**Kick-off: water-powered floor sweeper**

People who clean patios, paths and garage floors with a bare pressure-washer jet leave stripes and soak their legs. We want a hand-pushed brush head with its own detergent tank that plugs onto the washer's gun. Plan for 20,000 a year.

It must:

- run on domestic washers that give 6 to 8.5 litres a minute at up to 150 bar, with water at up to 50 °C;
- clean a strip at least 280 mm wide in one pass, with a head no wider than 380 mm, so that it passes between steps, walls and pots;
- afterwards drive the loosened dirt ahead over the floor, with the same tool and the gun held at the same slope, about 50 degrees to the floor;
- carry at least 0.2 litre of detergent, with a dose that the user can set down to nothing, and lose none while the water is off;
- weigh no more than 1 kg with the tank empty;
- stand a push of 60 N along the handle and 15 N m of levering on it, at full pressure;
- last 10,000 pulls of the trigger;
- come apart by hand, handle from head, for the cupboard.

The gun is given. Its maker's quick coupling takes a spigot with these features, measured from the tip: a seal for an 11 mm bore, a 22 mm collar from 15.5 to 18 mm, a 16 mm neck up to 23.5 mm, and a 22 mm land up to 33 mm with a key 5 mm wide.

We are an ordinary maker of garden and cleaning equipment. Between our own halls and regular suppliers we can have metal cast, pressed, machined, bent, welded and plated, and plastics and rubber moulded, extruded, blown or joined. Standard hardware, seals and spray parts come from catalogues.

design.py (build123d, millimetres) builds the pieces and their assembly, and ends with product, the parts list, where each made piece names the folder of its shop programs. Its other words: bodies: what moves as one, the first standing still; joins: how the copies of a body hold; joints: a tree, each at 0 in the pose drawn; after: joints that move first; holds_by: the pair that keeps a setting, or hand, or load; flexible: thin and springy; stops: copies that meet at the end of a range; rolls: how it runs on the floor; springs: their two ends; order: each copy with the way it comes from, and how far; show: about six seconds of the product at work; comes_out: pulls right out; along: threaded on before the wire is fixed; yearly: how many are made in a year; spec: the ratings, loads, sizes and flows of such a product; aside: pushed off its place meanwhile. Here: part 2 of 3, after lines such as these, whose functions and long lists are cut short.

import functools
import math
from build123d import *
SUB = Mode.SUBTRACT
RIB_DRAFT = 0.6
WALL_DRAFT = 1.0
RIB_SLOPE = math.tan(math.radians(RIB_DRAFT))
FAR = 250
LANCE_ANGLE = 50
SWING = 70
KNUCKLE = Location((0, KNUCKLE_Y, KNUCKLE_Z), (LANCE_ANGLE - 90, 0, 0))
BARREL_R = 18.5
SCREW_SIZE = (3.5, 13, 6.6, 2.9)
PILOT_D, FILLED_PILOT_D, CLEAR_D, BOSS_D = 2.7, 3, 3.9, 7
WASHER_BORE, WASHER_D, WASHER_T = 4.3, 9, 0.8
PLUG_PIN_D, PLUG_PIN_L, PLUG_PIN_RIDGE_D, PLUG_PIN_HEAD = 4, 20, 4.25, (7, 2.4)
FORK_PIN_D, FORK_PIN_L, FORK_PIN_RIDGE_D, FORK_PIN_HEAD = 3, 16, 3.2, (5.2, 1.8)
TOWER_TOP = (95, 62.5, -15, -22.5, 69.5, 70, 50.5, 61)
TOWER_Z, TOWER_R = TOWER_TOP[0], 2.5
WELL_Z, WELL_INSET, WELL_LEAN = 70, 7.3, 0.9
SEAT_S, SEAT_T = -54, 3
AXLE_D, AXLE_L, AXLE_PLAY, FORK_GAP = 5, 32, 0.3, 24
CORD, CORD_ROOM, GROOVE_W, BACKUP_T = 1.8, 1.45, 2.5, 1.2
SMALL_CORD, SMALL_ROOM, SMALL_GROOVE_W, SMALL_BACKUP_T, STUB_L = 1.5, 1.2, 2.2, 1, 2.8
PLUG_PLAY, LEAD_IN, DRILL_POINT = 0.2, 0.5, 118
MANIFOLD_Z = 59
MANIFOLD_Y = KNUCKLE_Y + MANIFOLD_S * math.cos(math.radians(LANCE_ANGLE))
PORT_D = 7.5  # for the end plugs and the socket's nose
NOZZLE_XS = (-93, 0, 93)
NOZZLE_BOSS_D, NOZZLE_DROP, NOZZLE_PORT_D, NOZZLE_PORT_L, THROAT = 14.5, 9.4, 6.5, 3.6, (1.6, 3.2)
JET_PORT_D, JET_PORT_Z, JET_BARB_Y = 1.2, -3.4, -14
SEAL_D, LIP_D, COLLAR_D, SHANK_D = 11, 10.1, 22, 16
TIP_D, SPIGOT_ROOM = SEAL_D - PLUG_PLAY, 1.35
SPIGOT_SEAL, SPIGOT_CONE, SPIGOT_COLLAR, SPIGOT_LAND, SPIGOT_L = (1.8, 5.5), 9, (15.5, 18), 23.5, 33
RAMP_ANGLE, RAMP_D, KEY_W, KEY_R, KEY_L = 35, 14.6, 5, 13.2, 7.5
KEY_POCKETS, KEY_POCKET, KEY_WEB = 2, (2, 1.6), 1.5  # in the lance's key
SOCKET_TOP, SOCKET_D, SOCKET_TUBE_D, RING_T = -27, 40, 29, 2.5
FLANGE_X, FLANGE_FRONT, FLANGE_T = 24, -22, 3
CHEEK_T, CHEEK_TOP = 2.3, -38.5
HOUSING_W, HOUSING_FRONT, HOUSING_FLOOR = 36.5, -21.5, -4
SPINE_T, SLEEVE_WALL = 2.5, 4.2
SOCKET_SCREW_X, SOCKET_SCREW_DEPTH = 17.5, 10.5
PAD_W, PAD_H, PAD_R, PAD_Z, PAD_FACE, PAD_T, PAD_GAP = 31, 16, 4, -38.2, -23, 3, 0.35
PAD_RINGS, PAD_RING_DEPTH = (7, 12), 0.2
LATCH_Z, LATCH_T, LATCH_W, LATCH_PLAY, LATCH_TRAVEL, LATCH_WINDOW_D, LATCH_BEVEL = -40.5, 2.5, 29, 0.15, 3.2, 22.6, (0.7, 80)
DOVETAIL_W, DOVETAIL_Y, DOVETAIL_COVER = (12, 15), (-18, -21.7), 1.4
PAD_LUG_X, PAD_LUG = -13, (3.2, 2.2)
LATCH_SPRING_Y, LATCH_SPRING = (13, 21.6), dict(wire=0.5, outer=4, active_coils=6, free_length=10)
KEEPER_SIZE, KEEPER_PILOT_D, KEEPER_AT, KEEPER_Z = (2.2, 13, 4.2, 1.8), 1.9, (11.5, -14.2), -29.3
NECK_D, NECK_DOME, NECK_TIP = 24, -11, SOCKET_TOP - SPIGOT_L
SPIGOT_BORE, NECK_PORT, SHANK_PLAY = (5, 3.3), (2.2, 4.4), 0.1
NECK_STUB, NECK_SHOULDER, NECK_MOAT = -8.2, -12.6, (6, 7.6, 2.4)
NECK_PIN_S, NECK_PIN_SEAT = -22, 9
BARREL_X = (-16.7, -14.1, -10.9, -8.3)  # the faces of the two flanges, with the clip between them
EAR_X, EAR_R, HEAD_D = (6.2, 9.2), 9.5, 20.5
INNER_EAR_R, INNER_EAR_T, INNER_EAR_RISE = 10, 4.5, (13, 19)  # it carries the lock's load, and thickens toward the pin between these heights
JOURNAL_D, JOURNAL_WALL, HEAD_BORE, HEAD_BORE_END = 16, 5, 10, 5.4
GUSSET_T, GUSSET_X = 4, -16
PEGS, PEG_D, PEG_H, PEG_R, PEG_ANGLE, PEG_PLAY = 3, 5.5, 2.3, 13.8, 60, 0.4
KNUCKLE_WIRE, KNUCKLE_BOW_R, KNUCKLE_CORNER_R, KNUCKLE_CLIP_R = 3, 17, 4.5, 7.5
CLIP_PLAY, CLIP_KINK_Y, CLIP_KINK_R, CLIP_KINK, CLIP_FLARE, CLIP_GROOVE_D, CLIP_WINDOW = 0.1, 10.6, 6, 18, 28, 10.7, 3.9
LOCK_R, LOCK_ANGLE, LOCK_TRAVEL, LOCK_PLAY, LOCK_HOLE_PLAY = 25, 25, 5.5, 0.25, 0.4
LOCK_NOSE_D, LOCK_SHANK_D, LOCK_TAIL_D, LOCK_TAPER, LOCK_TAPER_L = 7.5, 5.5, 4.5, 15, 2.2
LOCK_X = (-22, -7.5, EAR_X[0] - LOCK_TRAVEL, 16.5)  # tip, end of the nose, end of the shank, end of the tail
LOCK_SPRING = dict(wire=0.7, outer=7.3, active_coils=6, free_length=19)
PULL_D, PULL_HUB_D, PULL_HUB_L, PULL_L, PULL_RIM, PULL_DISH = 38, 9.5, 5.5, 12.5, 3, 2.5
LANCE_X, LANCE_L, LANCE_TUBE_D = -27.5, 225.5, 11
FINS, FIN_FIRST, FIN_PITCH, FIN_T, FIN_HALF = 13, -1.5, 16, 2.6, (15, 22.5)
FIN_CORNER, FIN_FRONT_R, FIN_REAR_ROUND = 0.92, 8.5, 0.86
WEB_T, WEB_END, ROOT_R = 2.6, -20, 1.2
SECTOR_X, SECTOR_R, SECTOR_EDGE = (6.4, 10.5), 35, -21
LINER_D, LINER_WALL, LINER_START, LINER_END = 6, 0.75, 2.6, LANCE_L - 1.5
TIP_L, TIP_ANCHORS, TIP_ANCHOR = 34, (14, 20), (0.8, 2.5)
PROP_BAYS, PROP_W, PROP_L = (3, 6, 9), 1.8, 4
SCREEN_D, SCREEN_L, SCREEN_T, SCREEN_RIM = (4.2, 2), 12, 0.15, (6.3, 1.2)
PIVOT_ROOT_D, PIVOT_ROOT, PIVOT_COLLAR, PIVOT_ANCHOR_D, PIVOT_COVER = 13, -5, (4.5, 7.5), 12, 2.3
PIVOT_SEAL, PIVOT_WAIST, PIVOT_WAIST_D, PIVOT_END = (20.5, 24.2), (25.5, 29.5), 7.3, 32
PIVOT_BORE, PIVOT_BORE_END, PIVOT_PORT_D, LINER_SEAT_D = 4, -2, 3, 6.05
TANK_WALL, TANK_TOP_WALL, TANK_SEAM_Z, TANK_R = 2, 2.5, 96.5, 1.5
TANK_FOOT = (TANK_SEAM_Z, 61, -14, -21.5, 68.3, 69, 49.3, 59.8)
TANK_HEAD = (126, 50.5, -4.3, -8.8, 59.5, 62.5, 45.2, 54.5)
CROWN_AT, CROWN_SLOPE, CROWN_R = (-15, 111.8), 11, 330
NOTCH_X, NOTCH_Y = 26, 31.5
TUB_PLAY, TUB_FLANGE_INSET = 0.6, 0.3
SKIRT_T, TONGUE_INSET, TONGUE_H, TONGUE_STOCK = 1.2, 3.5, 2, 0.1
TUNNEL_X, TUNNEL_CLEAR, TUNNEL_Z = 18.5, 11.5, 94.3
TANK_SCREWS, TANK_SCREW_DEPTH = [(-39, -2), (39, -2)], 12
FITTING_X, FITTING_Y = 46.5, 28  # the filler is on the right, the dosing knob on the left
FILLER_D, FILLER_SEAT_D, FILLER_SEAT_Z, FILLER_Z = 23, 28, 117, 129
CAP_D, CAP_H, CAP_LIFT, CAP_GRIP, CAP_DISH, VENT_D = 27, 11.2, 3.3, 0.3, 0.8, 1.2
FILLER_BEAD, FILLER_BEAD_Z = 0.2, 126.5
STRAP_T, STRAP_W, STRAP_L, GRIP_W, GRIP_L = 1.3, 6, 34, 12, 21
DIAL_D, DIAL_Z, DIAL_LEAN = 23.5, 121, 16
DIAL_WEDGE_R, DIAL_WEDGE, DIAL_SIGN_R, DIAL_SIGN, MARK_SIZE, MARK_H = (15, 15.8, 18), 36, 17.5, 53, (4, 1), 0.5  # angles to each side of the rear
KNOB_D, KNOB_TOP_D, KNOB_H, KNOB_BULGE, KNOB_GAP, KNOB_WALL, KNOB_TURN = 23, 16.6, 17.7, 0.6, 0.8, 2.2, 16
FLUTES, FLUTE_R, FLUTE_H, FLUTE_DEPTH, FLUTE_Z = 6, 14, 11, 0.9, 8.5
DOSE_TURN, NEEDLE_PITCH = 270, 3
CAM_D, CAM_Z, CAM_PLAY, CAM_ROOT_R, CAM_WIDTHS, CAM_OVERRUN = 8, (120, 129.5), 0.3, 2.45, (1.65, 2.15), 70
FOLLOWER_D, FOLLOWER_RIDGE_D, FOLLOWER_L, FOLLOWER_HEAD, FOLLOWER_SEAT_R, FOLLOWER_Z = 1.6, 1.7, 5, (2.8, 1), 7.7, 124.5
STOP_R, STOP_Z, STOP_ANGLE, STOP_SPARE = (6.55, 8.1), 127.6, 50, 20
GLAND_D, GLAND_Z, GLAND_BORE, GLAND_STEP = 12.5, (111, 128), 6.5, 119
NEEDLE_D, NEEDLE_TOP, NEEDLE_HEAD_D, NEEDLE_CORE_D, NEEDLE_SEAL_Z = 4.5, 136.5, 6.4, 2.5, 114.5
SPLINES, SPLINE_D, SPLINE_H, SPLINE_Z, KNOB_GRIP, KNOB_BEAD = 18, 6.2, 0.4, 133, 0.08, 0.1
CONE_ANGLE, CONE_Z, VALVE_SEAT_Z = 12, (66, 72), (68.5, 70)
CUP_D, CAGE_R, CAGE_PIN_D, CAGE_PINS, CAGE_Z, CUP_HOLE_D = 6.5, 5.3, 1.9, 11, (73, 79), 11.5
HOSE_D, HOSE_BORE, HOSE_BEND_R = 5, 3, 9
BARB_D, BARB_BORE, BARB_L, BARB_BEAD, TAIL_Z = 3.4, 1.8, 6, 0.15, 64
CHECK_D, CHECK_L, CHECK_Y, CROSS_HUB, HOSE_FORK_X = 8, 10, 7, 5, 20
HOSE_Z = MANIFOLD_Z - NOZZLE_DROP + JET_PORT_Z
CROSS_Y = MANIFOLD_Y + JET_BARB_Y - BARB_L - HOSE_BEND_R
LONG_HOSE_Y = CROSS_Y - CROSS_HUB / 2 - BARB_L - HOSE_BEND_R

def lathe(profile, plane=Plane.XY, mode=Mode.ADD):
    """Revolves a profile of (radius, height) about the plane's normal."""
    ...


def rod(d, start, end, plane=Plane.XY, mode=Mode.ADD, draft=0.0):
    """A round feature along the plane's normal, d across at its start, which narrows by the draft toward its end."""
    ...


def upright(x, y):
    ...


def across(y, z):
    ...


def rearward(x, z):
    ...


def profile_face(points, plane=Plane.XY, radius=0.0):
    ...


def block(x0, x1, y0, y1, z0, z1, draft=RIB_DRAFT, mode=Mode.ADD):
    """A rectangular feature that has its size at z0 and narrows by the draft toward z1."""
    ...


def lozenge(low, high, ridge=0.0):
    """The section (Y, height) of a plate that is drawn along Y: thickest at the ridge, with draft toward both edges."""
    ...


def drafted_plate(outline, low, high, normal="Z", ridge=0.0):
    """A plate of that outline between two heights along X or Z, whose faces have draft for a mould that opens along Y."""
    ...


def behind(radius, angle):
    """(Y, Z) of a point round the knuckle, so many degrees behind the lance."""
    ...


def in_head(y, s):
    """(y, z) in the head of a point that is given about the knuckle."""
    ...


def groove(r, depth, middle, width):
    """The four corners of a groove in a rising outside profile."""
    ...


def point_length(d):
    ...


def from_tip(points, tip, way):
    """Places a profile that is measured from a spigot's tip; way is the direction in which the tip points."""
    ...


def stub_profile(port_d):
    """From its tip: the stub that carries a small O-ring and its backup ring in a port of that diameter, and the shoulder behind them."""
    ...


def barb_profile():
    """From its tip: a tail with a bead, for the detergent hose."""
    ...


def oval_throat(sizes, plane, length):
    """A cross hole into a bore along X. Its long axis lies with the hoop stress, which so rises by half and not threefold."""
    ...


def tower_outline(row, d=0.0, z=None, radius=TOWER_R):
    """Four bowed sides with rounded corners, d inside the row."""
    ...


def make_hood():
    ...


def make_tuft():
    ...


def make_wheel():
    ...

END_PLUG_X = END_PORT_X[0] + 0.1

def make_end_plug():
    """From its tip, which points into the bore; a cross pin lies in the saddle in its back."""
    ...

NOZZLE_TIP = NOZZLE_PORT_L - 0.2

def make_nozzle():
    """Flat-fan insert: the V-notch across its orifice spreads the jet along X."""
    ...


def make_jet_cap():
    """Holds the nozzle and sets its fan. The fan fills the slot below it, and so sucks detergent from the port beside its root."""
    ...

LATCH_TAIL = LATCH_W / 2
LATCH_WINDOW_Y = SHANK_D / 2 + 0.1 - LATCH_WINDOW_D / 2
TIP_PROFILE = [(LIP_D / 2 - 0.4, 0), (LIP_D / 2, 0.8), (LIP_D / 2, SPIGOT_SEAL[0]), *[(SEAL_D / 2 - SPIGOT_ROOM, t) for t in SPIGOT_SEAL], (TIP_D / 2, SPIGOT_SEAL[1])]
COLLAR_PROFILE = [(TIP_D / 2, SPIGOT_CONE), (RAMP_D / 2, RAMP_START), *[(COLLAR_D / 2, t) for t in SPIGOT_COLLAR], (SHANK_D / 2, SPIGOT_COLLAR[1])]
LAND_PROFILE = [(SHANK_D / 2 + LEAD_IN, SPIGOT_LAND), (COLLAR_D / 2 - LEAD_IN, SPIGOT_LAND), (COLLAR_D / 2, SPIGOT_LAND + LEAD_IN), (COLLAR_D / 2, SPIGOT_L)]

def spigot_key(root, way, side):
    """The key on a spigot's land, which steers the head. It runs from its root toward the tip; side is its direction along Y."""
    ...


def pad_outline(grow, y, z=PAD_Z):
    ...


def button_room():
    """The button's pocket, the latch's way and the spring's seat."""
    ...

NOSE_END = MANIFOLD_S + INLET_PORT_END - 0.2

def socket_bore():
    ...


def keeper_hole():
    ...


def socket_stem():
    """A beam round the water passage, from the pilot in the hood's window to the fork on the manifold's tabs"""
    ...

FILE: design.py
def make_socket():
    with BuildSketch() as ring:
        Circle(SOCKET_D / 2)
    with BuildSketch() as flange:
        with BuildLine():
            Polyline((-FLANGE_X, 0), (0.3 - FLANGE_X, FLANGE_FRONT), (FLANGE_X - 0.3, FLANGE_FRONT), (FLANGE_X, 0))
            ThreePointArc((FLANGE_X, 0), (0, SOCKET_D / 2), (-FLANGE_X, 0))
        make_face()
    with BuildSketch() as sleeve:  # round the latch's way
        with Locations((0, LATCH_TRAVEL / 2)):
            SlotCenterToCenter(LATCH_TRAVEL - 0.6, LATCH_W + 2 * SLEEVE_WALL, rotation=90)
    with BuildSketch(Plane.XZ) as cheeks:
        with Locations(*[(way * (FLANGE_X - CHEEK_T / 2 - 0.15), (SEAT_S + 1 + CHEEK_TOP) / 2) for way in (-1, 1)]):
            Rectangle(CHEEK_T + 0.3, CHEEK_TOP - SEAT_S - 1)
    with BuildPart() as socket:
        rod(SOCKET_TUBE_D, SEAT_S + 1, SOCKET_TOP - 0.5)
        add(drafted_plate(ring.sketch, SOCKET_TOP - RING_T - 0.3, SOCKET_TOP))
        add(drafted_plate(flange.sketch, SEAT_S, SEAT_S + FLANGE_T))
        add(drafted_plate(sleeve.sketch, LATCH_Z - LATCH_T / 2 - SLEEVE_WALL, LATCH_Z + LATCH_T / 2 + SLEEVE_WALL))
        add(socket_stem())
        # Button housing and the cheeks beside it
        grow = (HOUSING_W - PAD_W) / 2
        loft([pad_outline(grow + 0.15, 0), pad_outline(grow - 0.15, HOUSING_FRONT)], ruled=True)
        guards = extrude(cheeks.sketch, -FLANGE_FRONT, taper=RIB_DRAFT, mode=Mode.PRIVATE)
        add(guards.fillet(7, guards.edges().filter_by(Axis.X).group_by(Axis.Y)[0].group_by(Axis.Z)[-1]))
        with BuildSketch(Plane.XZ.offset(1 - SOCKET_TUBE_D / 2)):  # the spine down the back
            with Locations((0, (SEAT_S + SOCKET_TOP) / 2)):
                Rectangle(SPINE_T, SOCKET_TOP - SEAT_S - 2)
        extrude(amount=(SOCKET_TUBE_D - SOCKET_D) / 2 - 0.7, taper=WALL_DRAFT)
        # Spring boss, key rib and screw bosses
        rod(LATCH_SPRING["outer"] + 6.5, LATCH_TAIL, LATCH_SPRING_Y[1] + 2, rearward(0, LATCH_Z), draft=WALL_DRAFT)
        with BuildSketch(Plane.XZ.offset(-COLLAR_D / 2)):
            with Locations((0, (SOCKET_TOP + LATCH_Z) / 2)):
                Rectangle(KEY_W + 5, SOCKET_TOP - LATCH_Z - 2)
        extrude(amount=COLLAR_D / 2 - KEY_R - 2.8, taper=WALL_DRAFT)
        for x in (-SOCKET_SCREW_X, SOCKET_SCREW_X):
            top = SEAT_S + SOCKET_SCREW_DEPTH + 1.5
            lathe([(0, SEAT_S + 1), (BOSS_D / 2, SEAT_S + 1), (BOSS_D / 2, top), (1, top + 0.5), (0, top + 0.5)], upright(x, 0))
            rod(FILLED_PILOT_D, SEAT_S - 1, SEAT_S + SOCKET_SCREW_DEPTH, upright(x, 0), SUB)
        # Bores for the neck's spigot and its key
        lathe(socket_bore(), mode=SUB)
        block(-KEY_W / 2 - 0.2, KEY_W / 2 + 0.2, 0, KEY_R + 0.4, SOCKET_TOP + 0.5, SOCKET_TOP - KEY_L - 0.5, mode=SUB)
        add(button_room(), mode=SUB)
        lathe(keeper_hole(), upright(*KEEPER_AT), SUB)
    return socket.part


def latch_corners():
    """The latch plate's outline as (x, y, corner radius): dovetail, the shoulders that meet the keeper screw, and the spring's notch."""
    side, shoulder, bend = LATCH_W / 2, KEEPER_AT[1] + KEEPER_SIZE[0] / 2, LATCH_T / 2
    (narrow, wide), (root, end), notch = (w / 2 for w in DOVETAIL_W), DOVETAIL_Y, LATCH_SPRING["outer"] / 2 + 0.6
    neck = KEEPER_AT[0] - KEEPER_SIZE[0] / 2 - 0.3
    chord = math.sqrt(side**2 - notch**2)
    tail = (side, side * (side - notch) / chord, side - 0.01)
    half = [(wide, end, 0.8), (narrow, root, 0.8), (neck, root + 1.5, bend), (neck, shoulder, 0.5), (side, shoulder, bend), tail, (notch, chord, 0), (notch - 0.3, LATCH_SPRING_Y[0], 0.4)]
    return half + [(-x, y, r) for x, y, r in reversed(half)]


def latch_blank():
    corners = latch_corners()
    with BuildSketch() as blank:
        Polygon(*[(x, y) for x, y, _ in corners], align=None)
        for x, y, r in corners:
            if r:
                fillet(blank.vertices().sort_by_distance((x, y, 0))[0], r)
    return blank.sketch


def make_latch_plate():
    """Pressed in, its window comes in line with the spigot's collar. The collar's ramp pushes it aside by its bevel"""
    window, top, (depth, cone) = LATCH_WINDOW_D / 2, LATCH_T / 2, LATCH_BEVEL
    with BuildPart() as plate:
        extrude(latch_blank(), top, both=True)
        lathe([(0, -top), (window, -top), (window, top - depth), (window + depth * math.tan(math.radians(cone / 2)), top), (0, top)], upright(0, LATCH_WINDOW_Y), SUB)
    return plate.part


PAD_BACK = PAD_FACE + PAD_T


def button_body():
    """The pad about the middle of its back, level with the latch plate, and the boss that takes the plate's dovetail."""
    middle = PAD_Z - LATCH_Z
    with BuildPart() as button:
        extrude(pad_outline(0, -PAD_T, middle), -PAD_T - 1)
        extrude(profile_face([(-PAD_T, -PAD_H), (-0.3, -PAD_H), (0, 0), (-0.3, PAD_H), (-PAD_T, PAD_H)], Plane.YZ), PAD_W, both=True, mode=Mode.INTERSECT)
        fillet(button.faces().sort_by(Axis.Y)[0].edges(), 0.6)
        for d in PAD_RINGS:  # thumb rings
            lathe([(d / 2 - 0.8, -PAD_T), (d / 2, PAD_RING_DEPTH - PAD_T), (d / 2 + 0.8, -PAD_T)], rearward(0, middle), SUB)
        with BuildSketch(Plane.XZ.offset(PAD_BACK - DOVETAIL_Y[0])):
            Rectangle(DOVETAIL_W[1] + 2 * DOVETAIL_COVER, LATCH_T + 2 * DOVETAIL_COVER)
            with Locations((PAD_LUG_X, 0)):  # a lug takes the gate, away from the sides that slide
                Rectangle(*PAD_LUG)
        extrude(amount=PAD_T)
    return button.part


def make_button():
    with BuildPart() as button:
        add(button_body())
        with Locations((0, -PAD_BACK, 0)):
            add(make_latch_plate(), mode=SUB)
    return button.part


# Knuckle

LOCK_AT = behind(LOCK_R, LOCK_ANGLE)
CLIP_X = (BARREL_X[1] + BARREL_X[2]) / 2
CLIP_FLAT = KNUCKLE_CLIP_R - KNUCKLE_WIRE / 2 - CLIP_PLAY
PEG_ANGLES = [PEG_ANGLE + k * 360 / PEGS for k in range(PEGS)]


def ear_outline(root, tip):
    """Two circles, round the knuckle and round the lock pin, with the tangents between them."""
    lean = math.degrees(math.acos((root - tip) / LOCK_R))
    sides = [[Vector(behind(root, LOCK_ANGLE + way * lean)), Vector(LOCK_AT) + Vector(behind(tip, LOCK_ANGLE + way * lean))] for way in (-1, 1)]
    with BuildSketch() as sketch:
        with BuildLine():
            Line(*sides[0])
            ThreePointArc(sides[0][1], behind(LOCK_R + tip, LOCK_ANGLE), sides[1][1])
            Line(*sides[1][::-1])
            ThreePointArc(sides[1][0], behind(-root, LOCK_ANGLE), sides[0][0])
        make_face()
    return sketch.sketch


def beside_inner_ear(left):
    """All from X = left to the inner ear's drafted inner face, which steps out toward the lock pin."""
    thin, thick, (low, high) = BARREL_X[1], BARREL_X[0] + INNER_EAR_T, INNER_EAR_RISE
    rows = [(-FAR, thin), (low, thin), (high, thick), (FAR, thick)]
    return Solid.make_loft([profile_face([(x, y) for y, x in lozenge(left, face)], Plane.XY.offset(z)).wire() for z, face in rows], ruled=True)


def make_neck_spigot():
    """Turned from brass, since filled nylon may break at the collar's root. Its shank takes the bending, its stub seals in the neck, and two pins lie in its groove"""
    (wide, narrow), shank, seat = (d / 2 for d in SPIGOT_BORE), SHANK_D / 2, FORK_PIN_RIDGE_D + 0.05
    land, step = (PORT_D - PLUG_PLAY) / 2, NECK_SHOULDER - 3
    stub = [(shank, NECK_SHOULDER - LEAD_IN), (shank - LEAD_IN, NECK_SHOULDER), (land, NECK_SHOULDER), *from_tip(stub_profile(PORT_D), NECK_STUB, 1)[::-1]]
    inside = [(narrow, NECK_STUB), (narrow, step), (wide, step - point_length(SPIGOT_BORE[0] - SPIGOT_BORE[1])), (wide, NECK_TIP)]
    with BuildPart() as spigot:
        lathe([*from_tip(TIP_PROFILE + COLLAR_PROFILE, NECK_TIP, -1), *groove(shank, seat / 2, NECK_PIN_S, seat), *stub, *inside])
    return spigot.part


def neck_bore():
    """The seat of the spigot's shank, the port of its stub with a moat that cores out the floor, and the oval port into the pivot's bore."""
    r, port, mouth = (SHANK_D + SHANK_PLAY) / 2, PORT_D / 2, NECK_TIP + SPIGOT_LAND
    floor, end, (inner, outer, depth) = NECK_SHOULDER + 0.1, NECK_STUB + 0.2, NECK_MOAT
    moat = [(r, floor), (outer, floor + depth), (inner + 0.1, floor + depth), (inner, floor)]
    with BuildPart() as bore:
        lathe([(0, mouth), (r + 0.4, mouth), (r, mouth + LEAD_IN), *moat, (port + 0.3, floor), (port, floor + 0.3), (port, end), (0, end)])
        add(oval_throat(NECK_PORT, Plane.XY.offset(end - 0.5), 0.5 - end))
    return bore.part


def pivot_bore():
    r, seal = JOURNAL_D / 2, HEAD_BORE / 2
    return [(0, BARREL_X[0]), (r + LEAD_IN, BARREL_X[0]), (r, BARREL_X[0] + LEAD_IN), (r, BARREL_X[3]), (seal + 0.4, BARREL_X[3]), (seal, BARREL_X[3] + 0.8), (seal, HEAD_BORE_END - 0.8), (seal - 0.8, HEAD_BORE_END), (0, HEAD_BORE_END)]


def make_neck():
    r, land, tube = NECK_D / 2, COLLAR_D / 2, JOURNAL_D / 2 + JOURNAL_WALL
    with BuildSketch() as flange:
        Circle(BARREL_R)
    with BuildPart() as neck:
        # Stem, with the coupling's land and key
        with BuildSketch(Plane.XZ):
            with BuildLine():
                Polyline((r - 5, -1), (0, -1), (0, NECK_TIP + SPIGOT_LAND), *from_tip(LAND_PROFILE[1:], NECK_TIP, -1), (r, SOCKET_TOP), (r, NECK_DOME))
                TangentArc((r, NECK_DOME), (r - 5, -1), tangent=(0, 1))
            make_face()
        revolve(axis=Axis.Z)
        add(spigot_key(SOCKET_TOP, -1, 1))
        # Barrel; between its flanges two windows take the clip's legs, and a rib stops its bow
        lathe([(0, BARREL_X[0]), (tube, BARREL_X[0]), (tube, BARREL_X[3] - 0.5), (HEAD_D / 2, BARREL_X[3] + 4), (HEAD_D / 2, EAR_X[0] + 1), (0, EAR_X[0] + 1)], Plane.YZ)
        for way in (-1, 1):
            with Locations((CLIP_X, 0, way * (CLIP_FLAT + CLIP_WINDOW / 2))):
                Box(KNUCKLE_WIRE + 1, 2 * BARREL_R, CLIP_WINDOW, mode=SUB)
        with BuildSketch(rearward(CLIP_X, 0).offset(1 - tube)):
            Rectangle(KNUCKLE_WIRE, KNUCKLE_WIRE + 1)
        extrude(amount=tube - 1 - KNUCKLE_BOW_R + KNUCKLE_WIRE / 2 + CLIP_PLAY)
        add(drafted_plate(flange.sketch, BARREL_X[2], BARREL_X[3], "X"))
        # The two ears that guide the lock pin
        ear = extrude(Plane.YZ.offset(BARREL_X[0]) * ear_outline(BARREL_R, INNER_EAR_R), INNER_EAR_T + 1, dir=(1, 0, 0), mode=Mode.PRIVATE)
        add(ear & beside_inner_ear(BARREL_X[0] - 1))
        add(drafted_plate(ear_outline(HEAD_D / 2 + 0.3, EAR_R), EAR_X[0], EAR_X[1] + 1, "X").split(Plane.YZ.offset(EAR_X[1]), Keep.BOTTOM))
        with BuildSketch(Plane.XZ):
            Polygon((1 - land, SOCKET_TOP + 1), (GUSSET_X, SOCKET_TOP + 1.5), (GUSSET_X, 2 - BARREL_R), (1 - land, 2 - BARREL_R), align=None)
        extrude(amount=GUSSET_T / 2, both=True)
        for angle in PEG_ANGLES:  # they end the swing
            rod(PEG_D, BARREL_X[0], BARREL_X[0] - PEG_H, across(*behind(PEG_R, angle)))
        add(neck_bore(), mode=SUB)
        lathe(pivot_bore(), Plane.YZ, SUB)
        rod(LOCK_NOSE_D + LOCK_PLAY, BARREL_X[0], BARREL_X[0] + INNER_EAR_T + 0.5, across(*LOCK_AT), SUB)
        rod(LOCK_TAIL_D + LOCK_PLAY, EAR_X[0] - 0.5, EAR_X[1], across(*LOCK_AT), SUB)
        for x in (-SHANK_D / 2, SHANK_D / 2):  # holes for the spigot's pins, drilled and spot-faced in a jig
            rod(FORK_PIN_D + 0.05, -NECK_D / 2, NECK_D / 2, rearward(x, NECK_PIN_S), SUB)
            rod(FORK_PIN_HEAD[0] + 0.4, -NECK_PIN_SEAT, -NECK_D / 2, rearward(x, NECK_PIN_S), SUB)
    return neck.part


KNUCKLE_BOW = math.degrees(math.asin((KNUCKLE_CLIP_R - KNUCKLE_CORNER_R) / (KNUCKLE_BOW_R - KNUCKLE_CORNER_R)))
KNUCKLE_LEG_L = CLIP_KINK_Y + (KNUCKLE_BOW_R - KNUCKLE_CORNER_R) * math.cos(math.radians(KNUCKLE_BOW))
CLIP_KINKS = [(CLIP_KINK_R, CLIP_KINK), (CLIP_KINK_R, -CLIP_KINK - CLIP_FLARE)]
CLIP_BOWS = [(KNUCKLE_CORNER_R, 90 - KNUCKLE_BOW), (KNUCKLE_BOW_R, KNUCKLE_BOW)]


def clip_leg():
    """Half of the clip's centre line, from the middle of its bow to the tip of a leg."""
    with BuildLine() as path:
        run = JernArc((0, -KNUCKLE_BOW_R), (1, 0), *CLIP_BOWS[1])
        run = JernArc(run @ 1, run % 1, *CLIP_BOWS[0])
        run = Line(run @ 1, (KNUCKLE_CLIP_R, CLIP_KINK_Y))
        for radius, angle in CLIP_KINKS:
            run = JernArc(run @ 1, run % 1, radius, angle)
    return path.wire()


def make_knuckle_clip():
    """Its legs lie loose in the barrel's windows; a kink in each snaps 0.5 behind the barrel, and lets go at about 40 N"""
    with BuildPart() as clip:
        with BuildSketch(across(-KNUCKLE_BOW_R, 0)):
            Circle(KNUCKLE_WIRE / 2)
        sweep(path=clip_leg())
        mirror(about=Plane.YZ)
    return clip.part


def lock_pin_profile():
    """The taper of the nose finds the hole, and passes through it: the load lies on the plain part."""
    tip, nose, shank, tail = LOCK_X
    a, b, c = LOCK_NOSE_D / 2, LOCK_SHANK_D / 2, LOCK_TAIL_D / 2
    point = a - LOCK_TAPER_L * math.tan(math.radians(LOCK_TAPER))
    return [(0, tip), (point, tip), (a, tip + LOCK_TAPER_L), (a, nose), (b, nose), (b, shank), (c, shank), (c, tail - LEAD_IN), (c - 0.3, tail), (0, tail)]


def make_lock_pin():
    with BuildPart() as pin:
        lathe(lock_pin_profile())
    return pin.part


def make_pull_knob():
    r, hub = PULL_D / 2, PULL_HUB_D / 2
    depth = LOCK_X[3] - EAR_X[1]
    with BuildPart() as knob:
        with BuildSketch(Plane.XZ) as section:
            Polygon((0, 0), (hub - 0.2, 0), (hub, PULL_HUB_L), (r - 0.1, PULL_L - PULL_RIM), (r, PULL_L - PULL_RIM / 2), (r - 0.1, PULL_L), (r - 3, PULL_L), (hub, PULL_L - PULL_DISH - 0.5), (0, PULL_L - PULL_DISH - 0.5), align=None)
            fillet(section.vertices().filter_by(lambda v: abs(v.X - r + 0.1) < 0.01), 1.2)
            fillet(section.vertices().filter_by(lambda v: abs(v.X - hub) < 0.01), 3)
        revolve(axis=Axis.Z)
        bore = LOCK_TAIL_D / 2 - 0.04  # a press fit on the pin's knurl
        lathe([(0, 0), (bore + 0.3, 0), (bore, LEAD_IN), (bore, depth), (0, depth)], mode=SUB)
    return knob.part


# Lance


def pivot_profile():
    root, journal, seal = PIVOT_ROOT_D / 2, (JOURNAL_D - PLUG_PLAY) / 2, (HEAD_BORE - PLUG_PLAY) / 2
    shoulder = BARREL_X[3] - LANCE_X - 0.3
    buried = [(root, PIVOT_ROOT), (root, PIVOT_COLLAR[0]), (journal, PIVOT_COLLAR[0])]
    anchor = groove(journal, journal - PIVOT_ANCHOR_D / 2, (PIVOT_COLLAR[1] + SECTOR_X[1]) / 2, SECTOR_X[1] - PIVOT_COLLAR[1])
    clip = groove(journal, journal - CLIP_GROOVE_D / 2, CLIP_X - LANCE_X, KNUCKLE_WIRE + 0.2)
    step = [(journal, shoulder - LEAD_IN), (journal - LEAD_IN, shoulder), (seal, shoulder)]
    rings = [p for (a, b), depth in ((PIVOT_SEAL, CORD_ROOM - PLUG_PLAY / 2), (PIVOT_WAIST, seal - PIVOT_WAIST_D / 2)) for p in groove(seal, depth, (a + b) / 2, b - a)]
    return buried + anchor + clip + step + rings + [(seal, PIVOT_END - 1), (seal - LEAD_IN, PIVOT_END)]


def make_pivot():
    """Hollow pivot along Z; the liner enters it from +Y"""
    with BuildPart() as pivot:
        lathe([(0, PIVOT_ROOT), *pivot_profile(), (PIVOT_BORE / 2, PIVOT_END), (PIVOT_BORE / 2, PIVOT_BORE_END), (0, PIVOT_BORE_END - point_length(PIVOT_BORE))])
        lathe([(0, LINER_START - point_length(LINER_SEAT_D)), (LINER_SEAT_D / 2, LINER_START), (LINER_SEAT_D / 2, PIVOT_ROOT_D), (0, PIVOT_ROOT_D)], rearward(0, 0), SUB)
        rod(PIVOT_PORT_D, -HEAD_BORE, HEAD_BORE, rearward(0, sum(PIVOT_WAIST) / 2), SUB)
    return pivot.part


def make_liner():
    """Steel tube that carries the pressure inside the lance"""
    with BuildPart() as liner:
        with BuildSketch(Plane.XY.offset(LINER_START)):
            Circle(LINER_D / 2)
            Circle(LINER_D / 2 - LINER_WALL, mode=SUB)
        extrude(amount=LINER_END - LINER_START)
    return liner.part


def inlet_tip_profile():
    anchors = [p for t in TIP_ANCHORS for p in groove(TIP_D / 2, TIP_ANCHOR[0], t, TIP_ANCHOR[1])]
    return from_tip([*TIP_PROFILE, *anchors, (TIP_D / 2, TIP_L)], LANCE_L, 1)[::-1]


def make_inlet_tip():
    """No core pin reaches through the lance, so its tip is metal, soldered on the liner and moulded in through collar and land"""
    with BuildPart() as tip:
        lathe([(LINER_SEAT_D / 2, LANCE_L - TIP_L), *inlet_tip_profile(), (LINER_SEAT_D / 2, LANCE_L)])
    return tip.part


def fin_outline(half):
    corner = FIN_CORNER * half
    with BuildSketch() as sketch:
        Polygon((half, 0), (corner, corner), (0, half), (-corner, corner), (-half, 0), (-corner, -corner), (0, -half), (corner, -corner), align=None)
        fillet(sketch.vertices().filter_by(lambda v: abs(v.X) > 1 and v.Y > 1), FIN_REAR_ROUND * half)
        fillet(sketch.vertices().filter_by(lambda v: abs(abs(v.X) - corner) + abs(v.Y + corner) < 0.01), FIN_FRONT_R)
    return sketch.sketch


def sector_outline(front, edge=0.0):
    """The lock's sector plate behind the lance, from Y = edge, and the disc of radius front round the pivot."""
    corner = (math.sqrt(SECTOR_R**2 - SECTOR_EDGE**2), SECTOR_EDGE)
    with BuildSketch() as sketch:
        with BuildLine():
            Polyline((0, SECTOR_R), *[(edge, SECTOR_R - 0.1)] * bool(edge), (edge, 0), (0, SECTOR_EDGE - 0.5), corner)
            ThreePointArc(corner, (SECTOR_R, 0), (0, SECTOR_R))
        make_face()
        Circle(front)
    return sketch.sketch


def make_lance():
    top = FIN_FIRST + (FINS - 1) * FIN_PITCH
    with BuildSketch() as web:
        with BuildLine():
            Polyline((FIN_HALF[0] - 0.3, FIN_FIRST), (FIN_HALF[1] - 0.3, top), (0.3 - FIN_HALF[1], top), (0.3 - FIN_HALF[0], FIN_FIRST))
            Spline((0.3 - FIN_HALF[0], FIN_FIRST), (0, WEB_END), (FIN_HALF[0] - 0.3, FIN_FIRST), tangents=[(0, -1), (0, 1)], tangent_scalars=[1.1, 1.1])
        make_face()
    with BuildPart() as lance:
        root = [(COLLAR_D / 2, top), (LANCE_TUBE_D / 2, top), (LANCE_TUBE_D / 2, FIN_FIRST), (0, FIN_FIRST)]
        lathe([*from_tip([(0, SPIGOT_CONE), *COLLAR_PROFILE, (SHANK_D / 2, SPIGOT_LAND - LEAD_IN), *LAND_PROFILE], LANCE_L, 1), *root])
        add(drafted_plate(web.sketch, -WEB_T / 2, WEB_T / 2, "X"))
        extrude(Plane.XZ * web.sketch, WEB_T / 2 - 0.1, both=True)
        for k in range(FINS):
            z = FIN_FIRST + k * FIN_PITCH
            add(drafted_plate(fin_outline(FIN_HALF[0] + (FIN_HALF[1] - FIN_HALF[0]) * k / (FINS - 1)), z - FIN_T / 2, z + FIN_T / 2))
        # The roots of fins, webs and tube are rounded, since the filled nylon cracks from a notch
        fillet(lance.edges().filter_by(lambda e: e.length > WEB_T + 1 and FIN_FIRST - FIN_T < e.center().Z < top and e.is_interior), ROOT_R)
        add(spigot_key(top + 1, 1, -1))
        # Pockets core the key out over the thick land, and the webs between them brace its flanks
        with BuildSketch(rearward(0, top + 1 + KEY_L).offset(-COLLAR_D / 2)):
            with Locations(*[(-(k + 1) * (KEY_POCKET[0] + KEY_WEB), 0) for k in range(KEY_POCKETS)]):
                Rectangle(*KEY_POCKET, align=(Align.MIN, Align.CENTER))
        extrude(amount=COLLAR_D / 2 - KEY_R, taper=-WALL_DRAFT, mode=SUB)
        # Marks of the mould's props, which keep the liner in the middle; they lie behind and on the right
        with BuildPart(mode=SUB):
            for bay in PROP_BAYS:
                for x, y in ((-1, 1), (1, 1), (1, -1)):
                    with BuildSketch(rearward(x * (WEB_T + PROP_W) / 2 + x * 0.1, FIN_FIRST + (bay + 0.5) * FIN_PITCH).offset(y * WEB_T / 2)):
                        Rectangle(PROP_L, PROP_W)
                    extrude(amount=y * LANCE_TUBE_D / 2, taper=-WALL_DRAFT)
        # The hub is wider round the metal pivot
        small, large = PIVOT_ROOT_D / 2 + PIVOT_COVER, JOURNAL_D / 2 + PIVOT_COVER
        lathe([(0, PIVOT_ROOT - PIVOT_COVER - 0.5), (small - 2, PIVOT_ROOT - PIVOT_COVER), (small, PIVOT_ROOT), (small, 1), (large, 3), (large, SECTOR_X[1]), (0, SECTOR_X[1])], Plane.YZ)
        # Sector plate with its two lock holes
        add(drafted_plate(sector_outline(BARREL_R), SECTOR_X[0], SECTOR_X[1] + 1, "X"))
        extrude(Plane.YZ.offset(SECTOR_X[1]) * sector_outline(BARREL_R + 1.5, -WEB_T / 2 - 0.3), FIN_HALF[1], dir=(1, 0, 0), mode=SUB)
        for angle in (LOCK_ANGLE, LOCK_ANGLE + SWING):
            r = (LOCK_NOSE_D + LOCK_HOLE_PLAY) / 2
            lathe([(0, SECTOR_X[0] - 1), (r, SECTOR_X[0] - 1), (r, SECTOR_X[1] - 0.3), (r + 0.3, SECTOR_X[1]), (0, SECTOR_X[1])], across(*behind(LOCK_R, angle)), SUB)
        with BuildSketch(Plane.YZ.offset(SECTOR_X[1])):  # the pegs' ways end the swing where a lock hole is in line with the pin
            short = math.degrees(PEG_PLAY / 2 / PEG_R)
            for angle in PEG_ANGLES:
                SlotArc(Edge.make_three_point_arc(*[behind(PEG_R, angle + turn) for turn in (short, SWING / 2, SWING - short)]), PEG_D + PEG_PLAY)
        extrude(amount=PEG_H, dir=(-1, 0, 0), mode=SUB)
        lathe([(0, PIVOT_ROOT), *pivot_profile(), (0, PIVOT_END)], Plane.YZ, SUB)
        lathe([(0, LANCE_L - TIP_L), *inlet_tip_profile(), (0, LANCE_L)], mode=SUB)
        rod(LINER_D, 0, LANCE_L, mode=SUB)
    return lance.part


# Tank


def tank_notch(wall, z0, z1):
    """The bay in the tank's rear where the socket stands, widening from z0 toward z1."""
    with BuildPart() as notch:
        with BuildSketch(Plane.XY.offset(z0)):
            with Locations((0, NOTCH_Y - wall)):
                RectangleRounded(2 * (NOTCH_X + wall), 60, TANK_R + wall, align=(Align.CENTER, Align.MIN))
        extrude(amount=z1 - z0, taper=-WALL_DRAFT)
    return notch.part


def under_crown(drop):
    """All that lies under the tank's crowned top, or drop below it."""
    plane = Plane((0, *CROWN_AT), (1, 0, 0), (0, -math.cos(math.radians(CROWN_SLOPE)), -math.sin(math.radians(CROWN_SLOPE))))
    r, half = CROWN_R - drop, 80
    edge = math.sqrt(r**2 - half**2) - CROWN_R
    with BuildPart() as crown:
        with BuildSketch(plane):
            with BuildLine():
                ThreePointArc((-half, edge), (0, -drop), (half, edge))
                Polyline((half, edge), (half, -60), (-half, -60), (-half, edge))
            make_face()
        extrude(amount=100, both=True)
    return crown.part

@functools.cache
def tank_top_body(wall):
    filler, dial = upright(FITTING_X, FITTING_Y), upright(-FITTING_X, FITTING_Y)
    with BuildPart() as body:
        loft([tower_outline(TANK_FOOT, 1.05 * wall, radius=TANK_R), tower_outline(TANK_HEAD, 1.05 * wall, radius=TANK_R)], ruled=True)
        add(under_crown(wall), mode=Mode.INTERSECT)
        if not wall:
            fillet(body.faces().sort_by(Axis.Z)[-1].edges(), 1)
        add(tank_notch(wall, TANK_SEAM_Z - 1, TANK_HEAD[0]), mode=SUB)
        rod(FILLER_SEAT_D + 2 * wall, FILLER_SEAT_Z - wall, FILLER_Z, filler, SUB, -3)
        rod(FILLER_SEAT_D - 0.6 - 2 * wall, FILLER_SEAT_Z - wall, FILLER_SEAT_Z - 7, filler, draft=-3)
        rod(DIAL_D - 1.6 * wall, DIAL_Z - wall, DIAL_Z - 12, dial, draft=-DIAL_LEAN)
    return body.part


FOLLOWER_HOLE = across(FITTING_Y, FOLLOWER_Z)


def follower_hole(reach):
    pin, head, seat = FOLLOWER_D / 2, FOLLOWER_HEAD[0] / 2 + 0.2, -FITTING_X - FOLLOWER_SEAT_R
    return [(0, seat - reach), (head, seat - reach), (head, seat), (pin, seat), (pin, -FITTING_X - CAM_D / 2 + 0.1), (0, -FITTING_X - CAM_D / 2 + 0.1)]


def stop_sector(inner, outer, middle, angle, plane):
    """The plan of a stop that takes so many degrees about middle."""
    wedge = [Vector(2 * outer, 0).rotate(Axis.Z, middle + k * angle / 2) for k in (-1, 0, 1)]
    with BuildSketch(plane) as sketch:
        Circle(outer)
        Circle(inner, mode=SUB)
        Polygon(Vector(0, 0), *wedge, align=None, mode=Mode.INTERSECT)
    return sketch.sketch


def tank_top_shell():
    """The top before the follower pin's hole."""
    filler, dial = upright(FITTING_X, FITTING_Y), upright(-FITTING_X, FITTING_Y)
    with BuildPart() as top:
        add(tank_top_body(0))
        add(tank_top_body(TANK_TOP_WALL), mode=SUB)
        add(tank_top_body(SKIRT_T).split(Plane.XY.offset(TANK_SEAM_Z + TONGUE_H + 0.3), Keep.BOTTOM), mode=SUB)
        rod(FILLER_D, FILLER_SEAT_Z - 1, FILLER_Z, filler, draft=RIB_DRAFT)
        lathe([(0, FILLER_BEAD_Z - 1), (FILLER_D / 2 - 0.2, FILLER_BEAD_Z - 1), (FILLER_D / 2 - 0.1 + FILLER_BEAD, FILLER_BEAD_Z), (FILLER_D / 2 - 0.2, FILLER_BEAD_Z + 1), (0, FILLER_BEAD_Z + 1)], filler)
        rod(FILLER_D - 2 * TANK_WALL + 0.4, FILLER_SEAT_Z - 4, FILLER_Z, filler, SUB, RIB_DRAFT)
        # Gland of the needle, with the boss that holds the follower pin and stops the knob when the valve is wide open
        rod(GLAND_D, DIAL_Z - 1, GLAND_Z[1], dial, draft=WALL_DRAFT)
        rod(GLAND_D - 1, DIAL_Z - 1, GLAND_Z[0], dial, draft=WALL_DRAFT)
        extrude(stop_sector(GLAND_D / 2 - 1, STOP_R[1], 180, STOP_ANGLE, dial.offset(DIAL_Z - 1)), STOP_Z - DIAL_Z + 1, taper=RIB_DRAFT)
        seal, cam = GLAND_BORE / 2, (CAM_D + CAM_PLAY) / 2
        lathe([(0, GLAND_Z[0]), (seal, GLAND_Z[0]), (seal, GLAND_STEP - 1), (cam, GLAND_STEP), (cam + 0.1, GLAND_Z[1]), (0, GLAND_Z[1])], dial, SUB)
        # The raised marks of the dosing scale: a wedge that widens from minus to plus
        inner, thin, wide = DIAL_WEDGE_R
        with BuildSketch(dial.offset(FILLER_SEAT_Z - 4)) as marks:
            with BuildLine():
                low = ThreePointArc(*[behind(inner, k * DIAL_WEDGE) for k in (1, 0, -1)])
                high = ThreePointArc(behind(thin, DIAL_WEDGE), (0, (thin + wide) / 2), behind(wide, -DIAL_WEDGE))
                for end in (0, 1):
                    Line(low @ end, high @ end)
            make_face()
            for angle, turn in ((DIAL_SIGN, 0), (DIAL_SIGN, 90), (-DIAL_SIGN, 90)):
                with PolarLocations(DIAL_SIGN_R, 1, 90 + angle):
                    Rectangle(*MARK_SIZE, rotation=turn)
        add(extrude(marks.sketch, 12, mode=Mode.PRIVATE).cut(under_crown(1)) & under_crown(-MARK_H))
    return top.part


def make_tank_top():
    with BuildPart() as top:
        add(tank_top_shell())
        lathe(follower_hole(2), FOLLOWER_HOLE, SUB)
    return top.part


def tank_tunnel(wall):
    """The sloping tunnel under the tank, where the socket's stem passes."""
    slope = math.tan(math.radians(LANCE_ANGLE))
    y, z = in_head(-TUNNEL_CLEAR - wall, SEAT_S)
    low, high = WELL_Z - 2, TUNNEL_Z + wall
    with BuildPart() as tunnel:
        extrude(profile_face([(y + (low - z) / slope, low), (NOTCH_Y + 5, low), (NOTCH_Y + 5, high), (y + (high - z) / slope, high)], Plane.YZ), FAR, both=True)
        block(-TUNNEL_X - wall, TUNNEL_X + wall, -FAR, FAR, low, high + 1, WALL_DRAFT, Mode.INTERSECT)
    return tunnel.part


@functools.cache
def tub_body(wall):
    d = WELL_INSET + TUB_PLAY + wall
    with BuildPart() as body:
        loft([tower_outline(TOWER_TOP, d + WELL_LEAN, WELL_Z + wall), tower_outline(TOWER_TOP, d, TANK_SEAM_Z + (3 if wall else -0.5))], ruled=True)
        add([tank_notch(wall * TANK_TOP_WALL / TANK_WALL, TANK_SEAM_Z + 4, WELL_Z - 1), tank_tunnel(wall)], mode=SUB)
    return body.part


def cone_r(z):
    """Radius of the shut needle's cone, and of its seat, at that height."""
    return BARB_BORE / 2 + (z - VALVE_SEAT_Z[0]) * math.tan(math.radians(CONE_ANGLE))


def make_tank_tub(stock=0.0):
    """The lower half of the tank, which hangs in the tower"""
    valve, floor = upright(-FITTING_X, FITTING_Y), WELL_Z + TANK_WALL
    with BuildPart() as tub:
        extrude(tower_outline(TANK_FOOT, TUB_FLANGE_INSET, TOWER_Z, TANK_R), TANK_SEAM_Z - TOWER_Z)
        add(tank_notch(0, TANK_SEAM_Z + 4, WELL_Z - 1), mode=SUB)
        add(tub_body(0))
        tongue = tank_top_body(SKIRT_T - stock).split(Plane.XY.offset(TANK_SEAM_Z + TONGUE_H), Keep.BOTTOM)
        inside = extrude(tower_outline(TANK_FOOT, TONGUE_INSET, radius=TANK_R), 2 * TONGUE_H, mode=Mode.PRIVATE)
        add(tongue.cut(inside.cut(tank_notch(TANK_TOP_WALL, TANK_SEAM_Z + 4, WELL_Z - 1))))
        add(tub_body(TANK_WALL), mode=SUB)
        for x, y in TANK_SCREWS:
            rod(BOSS_D, floor - 1, WELL_Z + TANK_SCREW_DEPTH + TANK_WALL, upright(x, y), draft=WALL_DRAFT)
            rod(PILOT_D, WELL_Z, WELL_Z + TANK_SCREW_DEPTH, upright(x, y), SUB)
        # The valve's seat under its strainer cage, and the hose's tail
        rod(2 * CAGE_R + CAGE_PIN_D + 1, floor - 1, CAGE_Z[0], valve)
        for k in range(CAGE_PINS):
            turn = 2 * math.pi * k / CAGE_PINS
            rod(CAGE_PIN_D, *CAGE_Z, upright(CAGE_R * math.cos(turn) - FITTING_X, CAGE_R * math.sin(turn) + FITTING_Y), draft=WALL_DRAFT)
        tip = TAIL_Z - BARB_L
        lathe([(0, tip), *from_tip(barb_profile(), tip, -1), (HOSE_D / 2, TAIL_Z), (CUP_D / 2, VALVE_SEAT_Z[0]), (CUP_D / 2 + 1, WELL_Z), (0, WELL_Z)], valve)
        lathe([(0, tip), (BARB_BORE / 2 + 0.1, tip), *[(cone_r(z), z) for z in VALVE_SEAT_Z], (CUP_D / 2, CAGE_Z[0]), (0, CAGE_Z[0])], valve, SUB)
    return tub.part


def make_filler_cap():
    """Cap, tether and keeper ring in one piece."""
    r, bore, top = CAP_D / 2, FILLER_D / 2 - CAP_GRIP, CAP_LIFT + CAP_H
    roof, loop = FILLER_Z - FILLER_SEAT_Z, CAP_LIFT + STRAP_T
    catch = [(bore - 0.1 + rise, FILLER_BEAD_Z - FILLER_SEAT_Z + step) for rise, step in ((0, 1), (FILLER_BEAD, 0), (0.02, -1))]  # for the neck's bead
    with BuildPart() as cap:
        lathe([(bore, CAP_LIFT), (r + 0.3, CAP_LIFT), (r + 0.2, CAP_LIFT + 5), (r, CAP_LIFT + 5.5), (r - 0.15, top - 0.4), (r - 0.5, top), (r - 1.5, top), (r - 6, top - CAP_DISH), (0, top - CAP_DISH), (0, roof), (bore - 0.12, roof), *catch])
        lathe([(bore, 0), (r + 0.3, 0), (r + 0.3, STRAP_T), (bore, STRAP_T)])
        with BuildSketch(Plane.YZ):
            with Locations((-(STRAP_L + r) / 2 + 3, loop / 2)):
                SlotOverall(STRAP_L - r + 10, loop)
                SlotOverall(STRAP_L - r + 10 - 2 * STRAP_T, loop - 2 * STRAP_T, mode=SUB)
            with Locations((0.8 - r, 0)):
                Rectangle(CAP_D, 4 * loop, align=(Align.MIN, Align.CENTER), mode=SUB)
        extrude(amount=STRAP_W / 2, both=True)
        with BuildSketch(Plane.XY.offset(CAP_LIFT)):
            with Locations((0, -GRIP_L)):
                RectangleRounded(GRIP_W, GRIP_L, 2, align=(Align.CENTER, Align.MIN))
            Circle(r - 0.5, mode=SUB)
        extrude(amount=STRAP_T + 0.3)
        # Vent groove up the skirt and over the neck's rim
        with BuildSketch(Plane.XY.offset(CAP_LIFT)):
            with Locations((0, 1.1 - bore)):
                Rectangle(VENT_D, 4)
        extrude(amount=roof + 0.5 - CAP_LIFT, taper=RIB_DRAFT, mode=SUB)
    return cap.part


SHUT_ANGLE = DOSE_TURN / 2 - 90  # where the follower pin stands in the needle's groove when the valve is shut


def splines(tip_d, top):
    """The splines that key the knob, with draft from their foot to that height."""
    ends = [(z, tip_d / 2 - (z - SPLINE_Z) * RIB_SLOPE) for z in (SPLINE_Z, top)]
    stars = [profile_face([behind(r - SPLINE_H * (k % 2), k * 180 / SPLINES) for k in range(2 * SPLINES, 0, -1)], Plane.XY.offset(z)) for z, r in ends]
    return Solid.make_loft([star.wire() for star in stars], ruled=True)


def knob_seat(d):
    """The round seat under the splines, with the bead that keeps the knob on."""
    r, bead = d / 2, SPLINE_Z - 2
    return [(r, CAM_Z[1]), (r, bead), (r + KNOB_BEAD, bead + 0.1), (r, bead + 1), (r, SPLINE_Z), (0, SPLINE_Z)]


def make_needle():
    """Dosing needle"""
    # The helical groove draws its cone down on the tub's seat, at whatever height that stands, and opens it evenly from the first degree.
    r, gland, head = NEEDLE_D / 2, GLAND_BORE / 2 - 0.1, SPLINE_D / 2
    low, high = CAM_Z
    cone = [(0, CONE_Z[0]), *[(cone_r(z), z) for z in CONE_Z], (r, CAGE_Z[0] + 2)]
    shaft = [(r, GLAND_Z[0] - 1), (gland, GLAND_Z[0] + 0.5), *groove(gland, SMALL_ROOM - 0.1, NEEDLE_SEAL_Z, SMALL_GROOVE_W), (gland, low - 0.5), (CAM_D / 2, low), (CAM_D / 2, high)]
    with BuildPart() as needle:
        lathe([*cone, *shaft, *knob_seat(NEEDLE_HEAD_D)])
        add(splines(SPLINE_D, NEEDLE_TOP))
        lathe([(head - LEAD_IN, NEEDLE_TOP), (head + 0.1, NEEDLE_TOP - 1.2), (head + 0.1, NEEDLE_TOP)], mode=SUB)
        rod(NEEDLE_CORE_D, NEEDLE_TOP, NEEDLE_SEAL_Z + 3, mode=SUB, draft=RIB_DRAFT)
        turn = DOSE_TURN + CAM_OVERRUN
        start = Location((0, 0, FOLLOWER_Z - NEEDLE_PITCH * turn / 360), (0, 0, SHUT_ANGLE - turn))
        narrow, wide = (w / 2 for w in CAM_WIDTHS)
        section = profile_face([(CAM_ROOT_R, -narrow), (CAM_D / 2 + 0.2, -wide), (CAM_D / 2 + 0.2, wide), (CAM_ROOT_R, narrow)], Plane.XZ)
        helix = Edge.make_helix(NEEDLE_PITCH, NEEDLE_PITCH * (turn + CAM_OVERRUN) / 360, CAM_D / 2)
        add(sweep(section, helix, is_frenet=True, mode=Mode.PRIVATE).moved(start), mode=SUB)
    return needle.part


KNOB_Z = DIAL_Z + KNOB_GAP


def make_dosing_knob():
    r, top = KNOB_D / 2, KNOB_TOP_D / 2
    lean = math.degrees(math.atan((r - top) / KNOB_H))
    hub, roof = CAM_Z[1] - KNOB_Z, KNOB_H - KNOB_WALL
    with BuildPart() as knob:
        with BuildSketch(Plane.XZ) as section:
            with BuildLine():
                Polyline((top, KNOB_H), (0, KNOB_H), (0, 0), (r, 0))
                ThreePointArc((r, 0), ((r + top) / 2 + KNOB_BULGE, KNOB_H / 2), (top, KNOB_H))
            make_face()
            fillet(section.vertices().filter_by(lambda v: v.X > 1 and v.Y > KNOB_H - 1), 1.2)
        revolve(axis=Axis.Z)
        # Flutes: each is a lens, revolved about a chord that leans with the knob's side
        arc_r = FLUTE_H**2 / (8 * FLUTE_DEPTH)
        half = math.sqrt(arc_r**2 - (arc_r - FLUTE_R) ** 2)
        with BuildPart(mode=Mode.PRIVATE) as flute:
            with BuildSketch(Plane.XZ):
                with BuildLine():
                    ThreePointArc((0, -half), (FLUTE_R, 0), (0, half))
                    Line((0, half), (0, -half))
                make_face()
            revolve(axis=Axis.Z)
        side = r + KNOB_BULGE - FLUTE_Z * math.tan(math.radians(lean))
        with PolarLocations(0, FLUTES, KNOB_TURN + SHUT_ANGLE):
            add(flute.part.moved(Pos(side - 0.3, 0, FLUTE_Z) * Rot(0, -lean, 0) * Pos(FLUTE_R - FLUTE_DEPTH, 0, 0)), mode=SUB)
        # Skirt, and a splined hub: the knob is pressed on once the needle is seated
        lathe([(0, 0), (r - KNOB_WALL, 0), (r - KNOB_WALL - 0.2, 3.5), (top - 1.9, roof), (4.9, roof), (4.7, hub), (0, hub)], mode=SUB)
        lathe([(0, CAM_Z[1]), *knob_seat(NEEDLE_HEAD_D - KNOB_GRIP)], Plane.XY.offset(-KNOB_Z), SUB)
        add(splines(SPLINE_D + 0.06, NEEDLE_TOP + 0.1).moved(Pos(0, 0, -KNOB_Z)), mode=SUB)
        # The rib meets the stop when the valve is wide open; when it is shut, the rib stands clear of it
        rib_angle = 360 - DOSE_TURN - STOP_ANGLE - STOP_SPARE
        rib = extrude(stop_sector(STOP_R[0], r - 1, SHUT_ANGLE + STOP_SPARE + (STOP_ANGLE + rib_angle) / 2, rib_angle, Plane.XY), roof, taper=-RIB_DRAFT, mode=Mode.PRIVATE)
        add(rib.intersect(Solid.make_cone(r - 1.2, top - 1.7, KNOB_H)))
    return knob.part


# Springs and bought parts


def make_spring(sizes, length):
    with BuildPart() as spring:
        with BuildSketch():
            Circle(sizes["outer"] / 2)
            Circle(sizes["outer"] / 2 - sizes["wire"], mode=SUB)
        extrude(amount=length)
    return spring.part


LOCK_SPRING_L = EAR_X[0] - LOCK_X[1]
LATCH_SPRING_L = LATCH_SPRING_Y[1] - LATCH_SPRING_Y[0]


def make_lock_spring():
    return make_spring(LOCK_SPRING, LOCK_SPRING_L)


def make_latch_spring():
    return make_spring(LATCH_SPRING, LATCH_SPRING_L)


def make_screw(d, length, head_d, head_h):
    r, head = d / 2, head_d / 2
    with BuildPart() as screw:
        lathe([(0, -length), (0.1 * d, -length), (r, 0.8 * d - length), (r, 0), (head, 0), (head, 0.58 * head_h), (0.68 * head, head_h), (0, head_h)])
        with Locations((0, 0, head_h)):
            Box(d, d / 4, head_h, mode=SUB)
            Box(d / 4, d, head_h, mode=SUB)
    return screw.part


def make_washer():
    with BuildPart() as washer:
        with BuildSketch():
            Circle(WASHER_D / 2)
            Circle(WASHER_BORE / 2, mode=SUB)
        extrude(amount=WASHER_T)
    return washer.part


def make_grooved_pin(d, length, ridge_d, head):
    r, (head_d, head_h), point = d / 2, head, 0.3 * d
    ridge = 0.07 * d
    with BuildPart() as pin:
        with BuildSketch():
            Circle(r)
            for side in (-17, 17):  # a ridge stands up on both sides of each groove
                with PolarLocations(ridge_d / 2 - ridge, 3, start_angle=side - 90):
                    Circle(ridge)
            with PolarLocations(r, 3, start_angle=-90):
                Rectangle(0.4 * r, 0.4 * r, rotation=45, mode=SUB)
        extrude(amount=point - length)
        with Locations((0, 0, point / 2 - length)):
            Cone(0.76 * r, 0.98 * r, point)
        with BuildSketch(Plane.XZ):
            with BuildLine():
                TangentArc((0, head_h), (head_d / 2, 0), tangent=(1, 0))
                Polyline((head_d / 2, 0), (0, 0), (0, head_h))
            make_face()
        revolve(axis=Axis.Z)
    return pin.part


def make_dowel(d, length):
    with BuildPart() as dowel:
        Cylinder(d / 2, length, align=(Align.CENTER, Align.CENTER, Align.MIN))
        chamfer(dowel.edges().filter_by(GeomType.CIRCLE), d / 10)
    return dowel.part


def make_o_ring(bore, cord):
    with BuildPart() as ring:
        Torus((bore + cord) / 2, cord / 2)
    return ring.part


def make_backup_ring(bore, room=CORD_ROOM, thickness=BACKUP_T):
    with BuildPart() as ring:
        with BuildSketch():
            Circle(bore / 2 - 0.01)
            Circle(bore / 2 - room, mode=SUB)
            Rectangle(bore, 0.2, align=(Align.MIN, Align.CENTER), mode=SUB)
        extrude(amount=thickness)
    return ring.part


def make_screen():
    (r, end), (rim_d, rim_h) = (d / 2 for d in SCREEN_D), SCREEN_RIM
    with BuildPart() as screen:
        rim = [(r, 0), (rim_d / 2 - 0.2, 0), (rim_d / 2, rim_h), (rim_d / 2 - SCREEN_T, rim_h), (rim_d / 2 - 0.2 - SCREEN_T, SCREEN_T), (r - SCREEN_T, SCREEN_T)]
        lathe([(end, -SCREEN_L), *rim, (end - SCREEN_T, -SCREEN_L)])
    return screen.part


def make_hose(*points):
    with BuildPart() as hose:
        with BuildLine() as path:
            FilletPolyline(*points, radius=HOSE_BEND_R) if len(points) > 2 else Line(*points)
        with BuildSketch(Plane(points[0], z_dir=Vector(points[1]) - Vector(points[0]))):
            Circle(HOSE_D / 2)
            Circle(HOSE_BORE / 2, mode=SUB)
        sweep(path=path.line)
    return hose.part


def make_check_valve():
    end = CHECK_L / 2 + BARB_L
    half = [(BARB_BORE / 2, end), *from_tip(barb_profile(), end, 1), (CHECK_D / 2, CHECK_L / 2)]
    with BuildPart() as valve:
        lathe(half + [(r, -y) for r, y in reversed(half)], rearward(0, 0))
    return valve.part


def make_hose_cross():
    end = CROSS_HUB / 2 + BARB_L
    half = [(0, end), *from_tip(barb_profile(), end, 1)]
    with BuildPart() as cross:
        Box(CROSS_HUB, CROSS_HUB, CROSS_HUB)
        for plane in (across(0, 0), rearward(0, 0)):
            lathe(half + [(r, -t) for r, t in reversed(half)], plane)
        for plane in (across(0, 0), rearward(0, 0)):
            rod(BARB_BORE, -end, end, plane, SUB)
    return cross.part


JET_HOSE_Y = MANIFOLD_Y + JET_BARB_Y


def make_tank_hose():
    return make_hose((0, FITTING_Y, TAIL_Z), (0, FITTING_Y, HOSE_Z), (0, CHECK_Y + CHECK_L / 2, HOSE_Z))


def make_link_hose():
    return make_hose((0, CHECK_Y - CHECK_L / 2, 0), (0, CROSS_Y + CROSS_HUB / 2, 0))


def make_short_hose():
    """From the cross, which stands midway between two jets, to either of them."""
    return make_hose((CROSS_HUB / 2, CROSS_Y, 0), (FITTING_X, CROSS_Y, 0), (FITTING_X, JET_HOSE_Y, 0))


def make_long_hose():
    x = FITTING_X + NOZZLE_XS[2]
    return make_hose((0, CROSS_Y - CROSS_HUB / 2, 0), (0, LONG_HOSE_Y, 0), (x, LONG_HOSE_Y, 0), (x, JET_HOSE_Y, 0))


if __name__ == "__main__":
    tuft, wheel, axle, washer = make_tuft(), make_wheel(), make_dowel(AXLE_D, AXLE_L), make_washer()
    screw = make_screw(*SCREW_SIZE)
    plug_pin = make_grooved_pin(PLUG_PIN_D, PLUG_PIN_L, PLUG_PIN_RIDGE_D, PLUG_PIN_HEAD)
    fork_pin = make_grooved_pin(FORK_PIN_D, FORK_PIN_L, FORK_PIN_RIDGE_D, FORK_PIN_HEAD)
    nozzle, jet_cap, end_plug, short_hose = make_nozzle(), make_jet_cap(), make_end_plug(), make_short_hose()
    nozzle_ring, port_ring, spigot_ring = make_o_ring(4, SMALL_CORD), make_o_ring(5, SMALL_CORD), make_o_ring(8, CORD)
    spigot_backup = make_backup_ring(SEAL_D, SPIGOT_ROOM)
    nozzle_backup, port_backup = (make_backup_ring(d, SMALL_ROOM, SMALL_BACKUP_T) for d in (NOZZLE_PORT_D, PORT_D))
    along_x, upward = Rot(0, 90, 0), Rot(180, 0, 0)
    manifold = Pos(0, MANIFOLD_Y, MANIFOLD_Z)
    jets = [manifold * Pos(x, 0, -NOZZLE_DROP) for x in NOZZLE_XS]
    plugs = [manifold * Pos(way * END_PLUG_X, 0, 0) * Rot(0, 0, 90 - way * 90) * Location(Plane.YZ) for way in (-1, 1)]
    port_stubs = [*plugs, KNUCKLE * Pos(0, 0, NOSE_END), KNUCKLE * Pos(0, 0, NECK_STUB) * upward]
    nozzle_stubs = [jet * Pos(0, 0, NOZZLE_TIP) * upward for jet in jets]
    backup_seat = Pos(0, 0, STUB_L - SMALL_BACKUP_T)
    ring_seat = backup_seat * Pos(0, 0, -SMALL_CORD / 2)
    latch = KNUCKLE * Pos(0, 0, LATCH_Z)
    lance = KNUCKLE * Pos(LANCE_X, 0, 0)
    spigots = [KNUCKLE * Pos(0, 0, NECK_TIP), lance * Pos(0, 0, LANCE_L) * upward]
    pivot = lance * Location(Plane.YZ)
    lock = KNUCKLE * Pos(0, *LOCK_AT) * along_x
    valve = Pos(-FITTING_X, FITTING_Y, 0) * Rot(0, 0, 180 - SHUT_ANGLE)
    hoses = Pos(-FITTING_X, 0, HOSE_Z)
    assembly = Compound(children=[
        Pos() * make_hood(),  # Hood-1
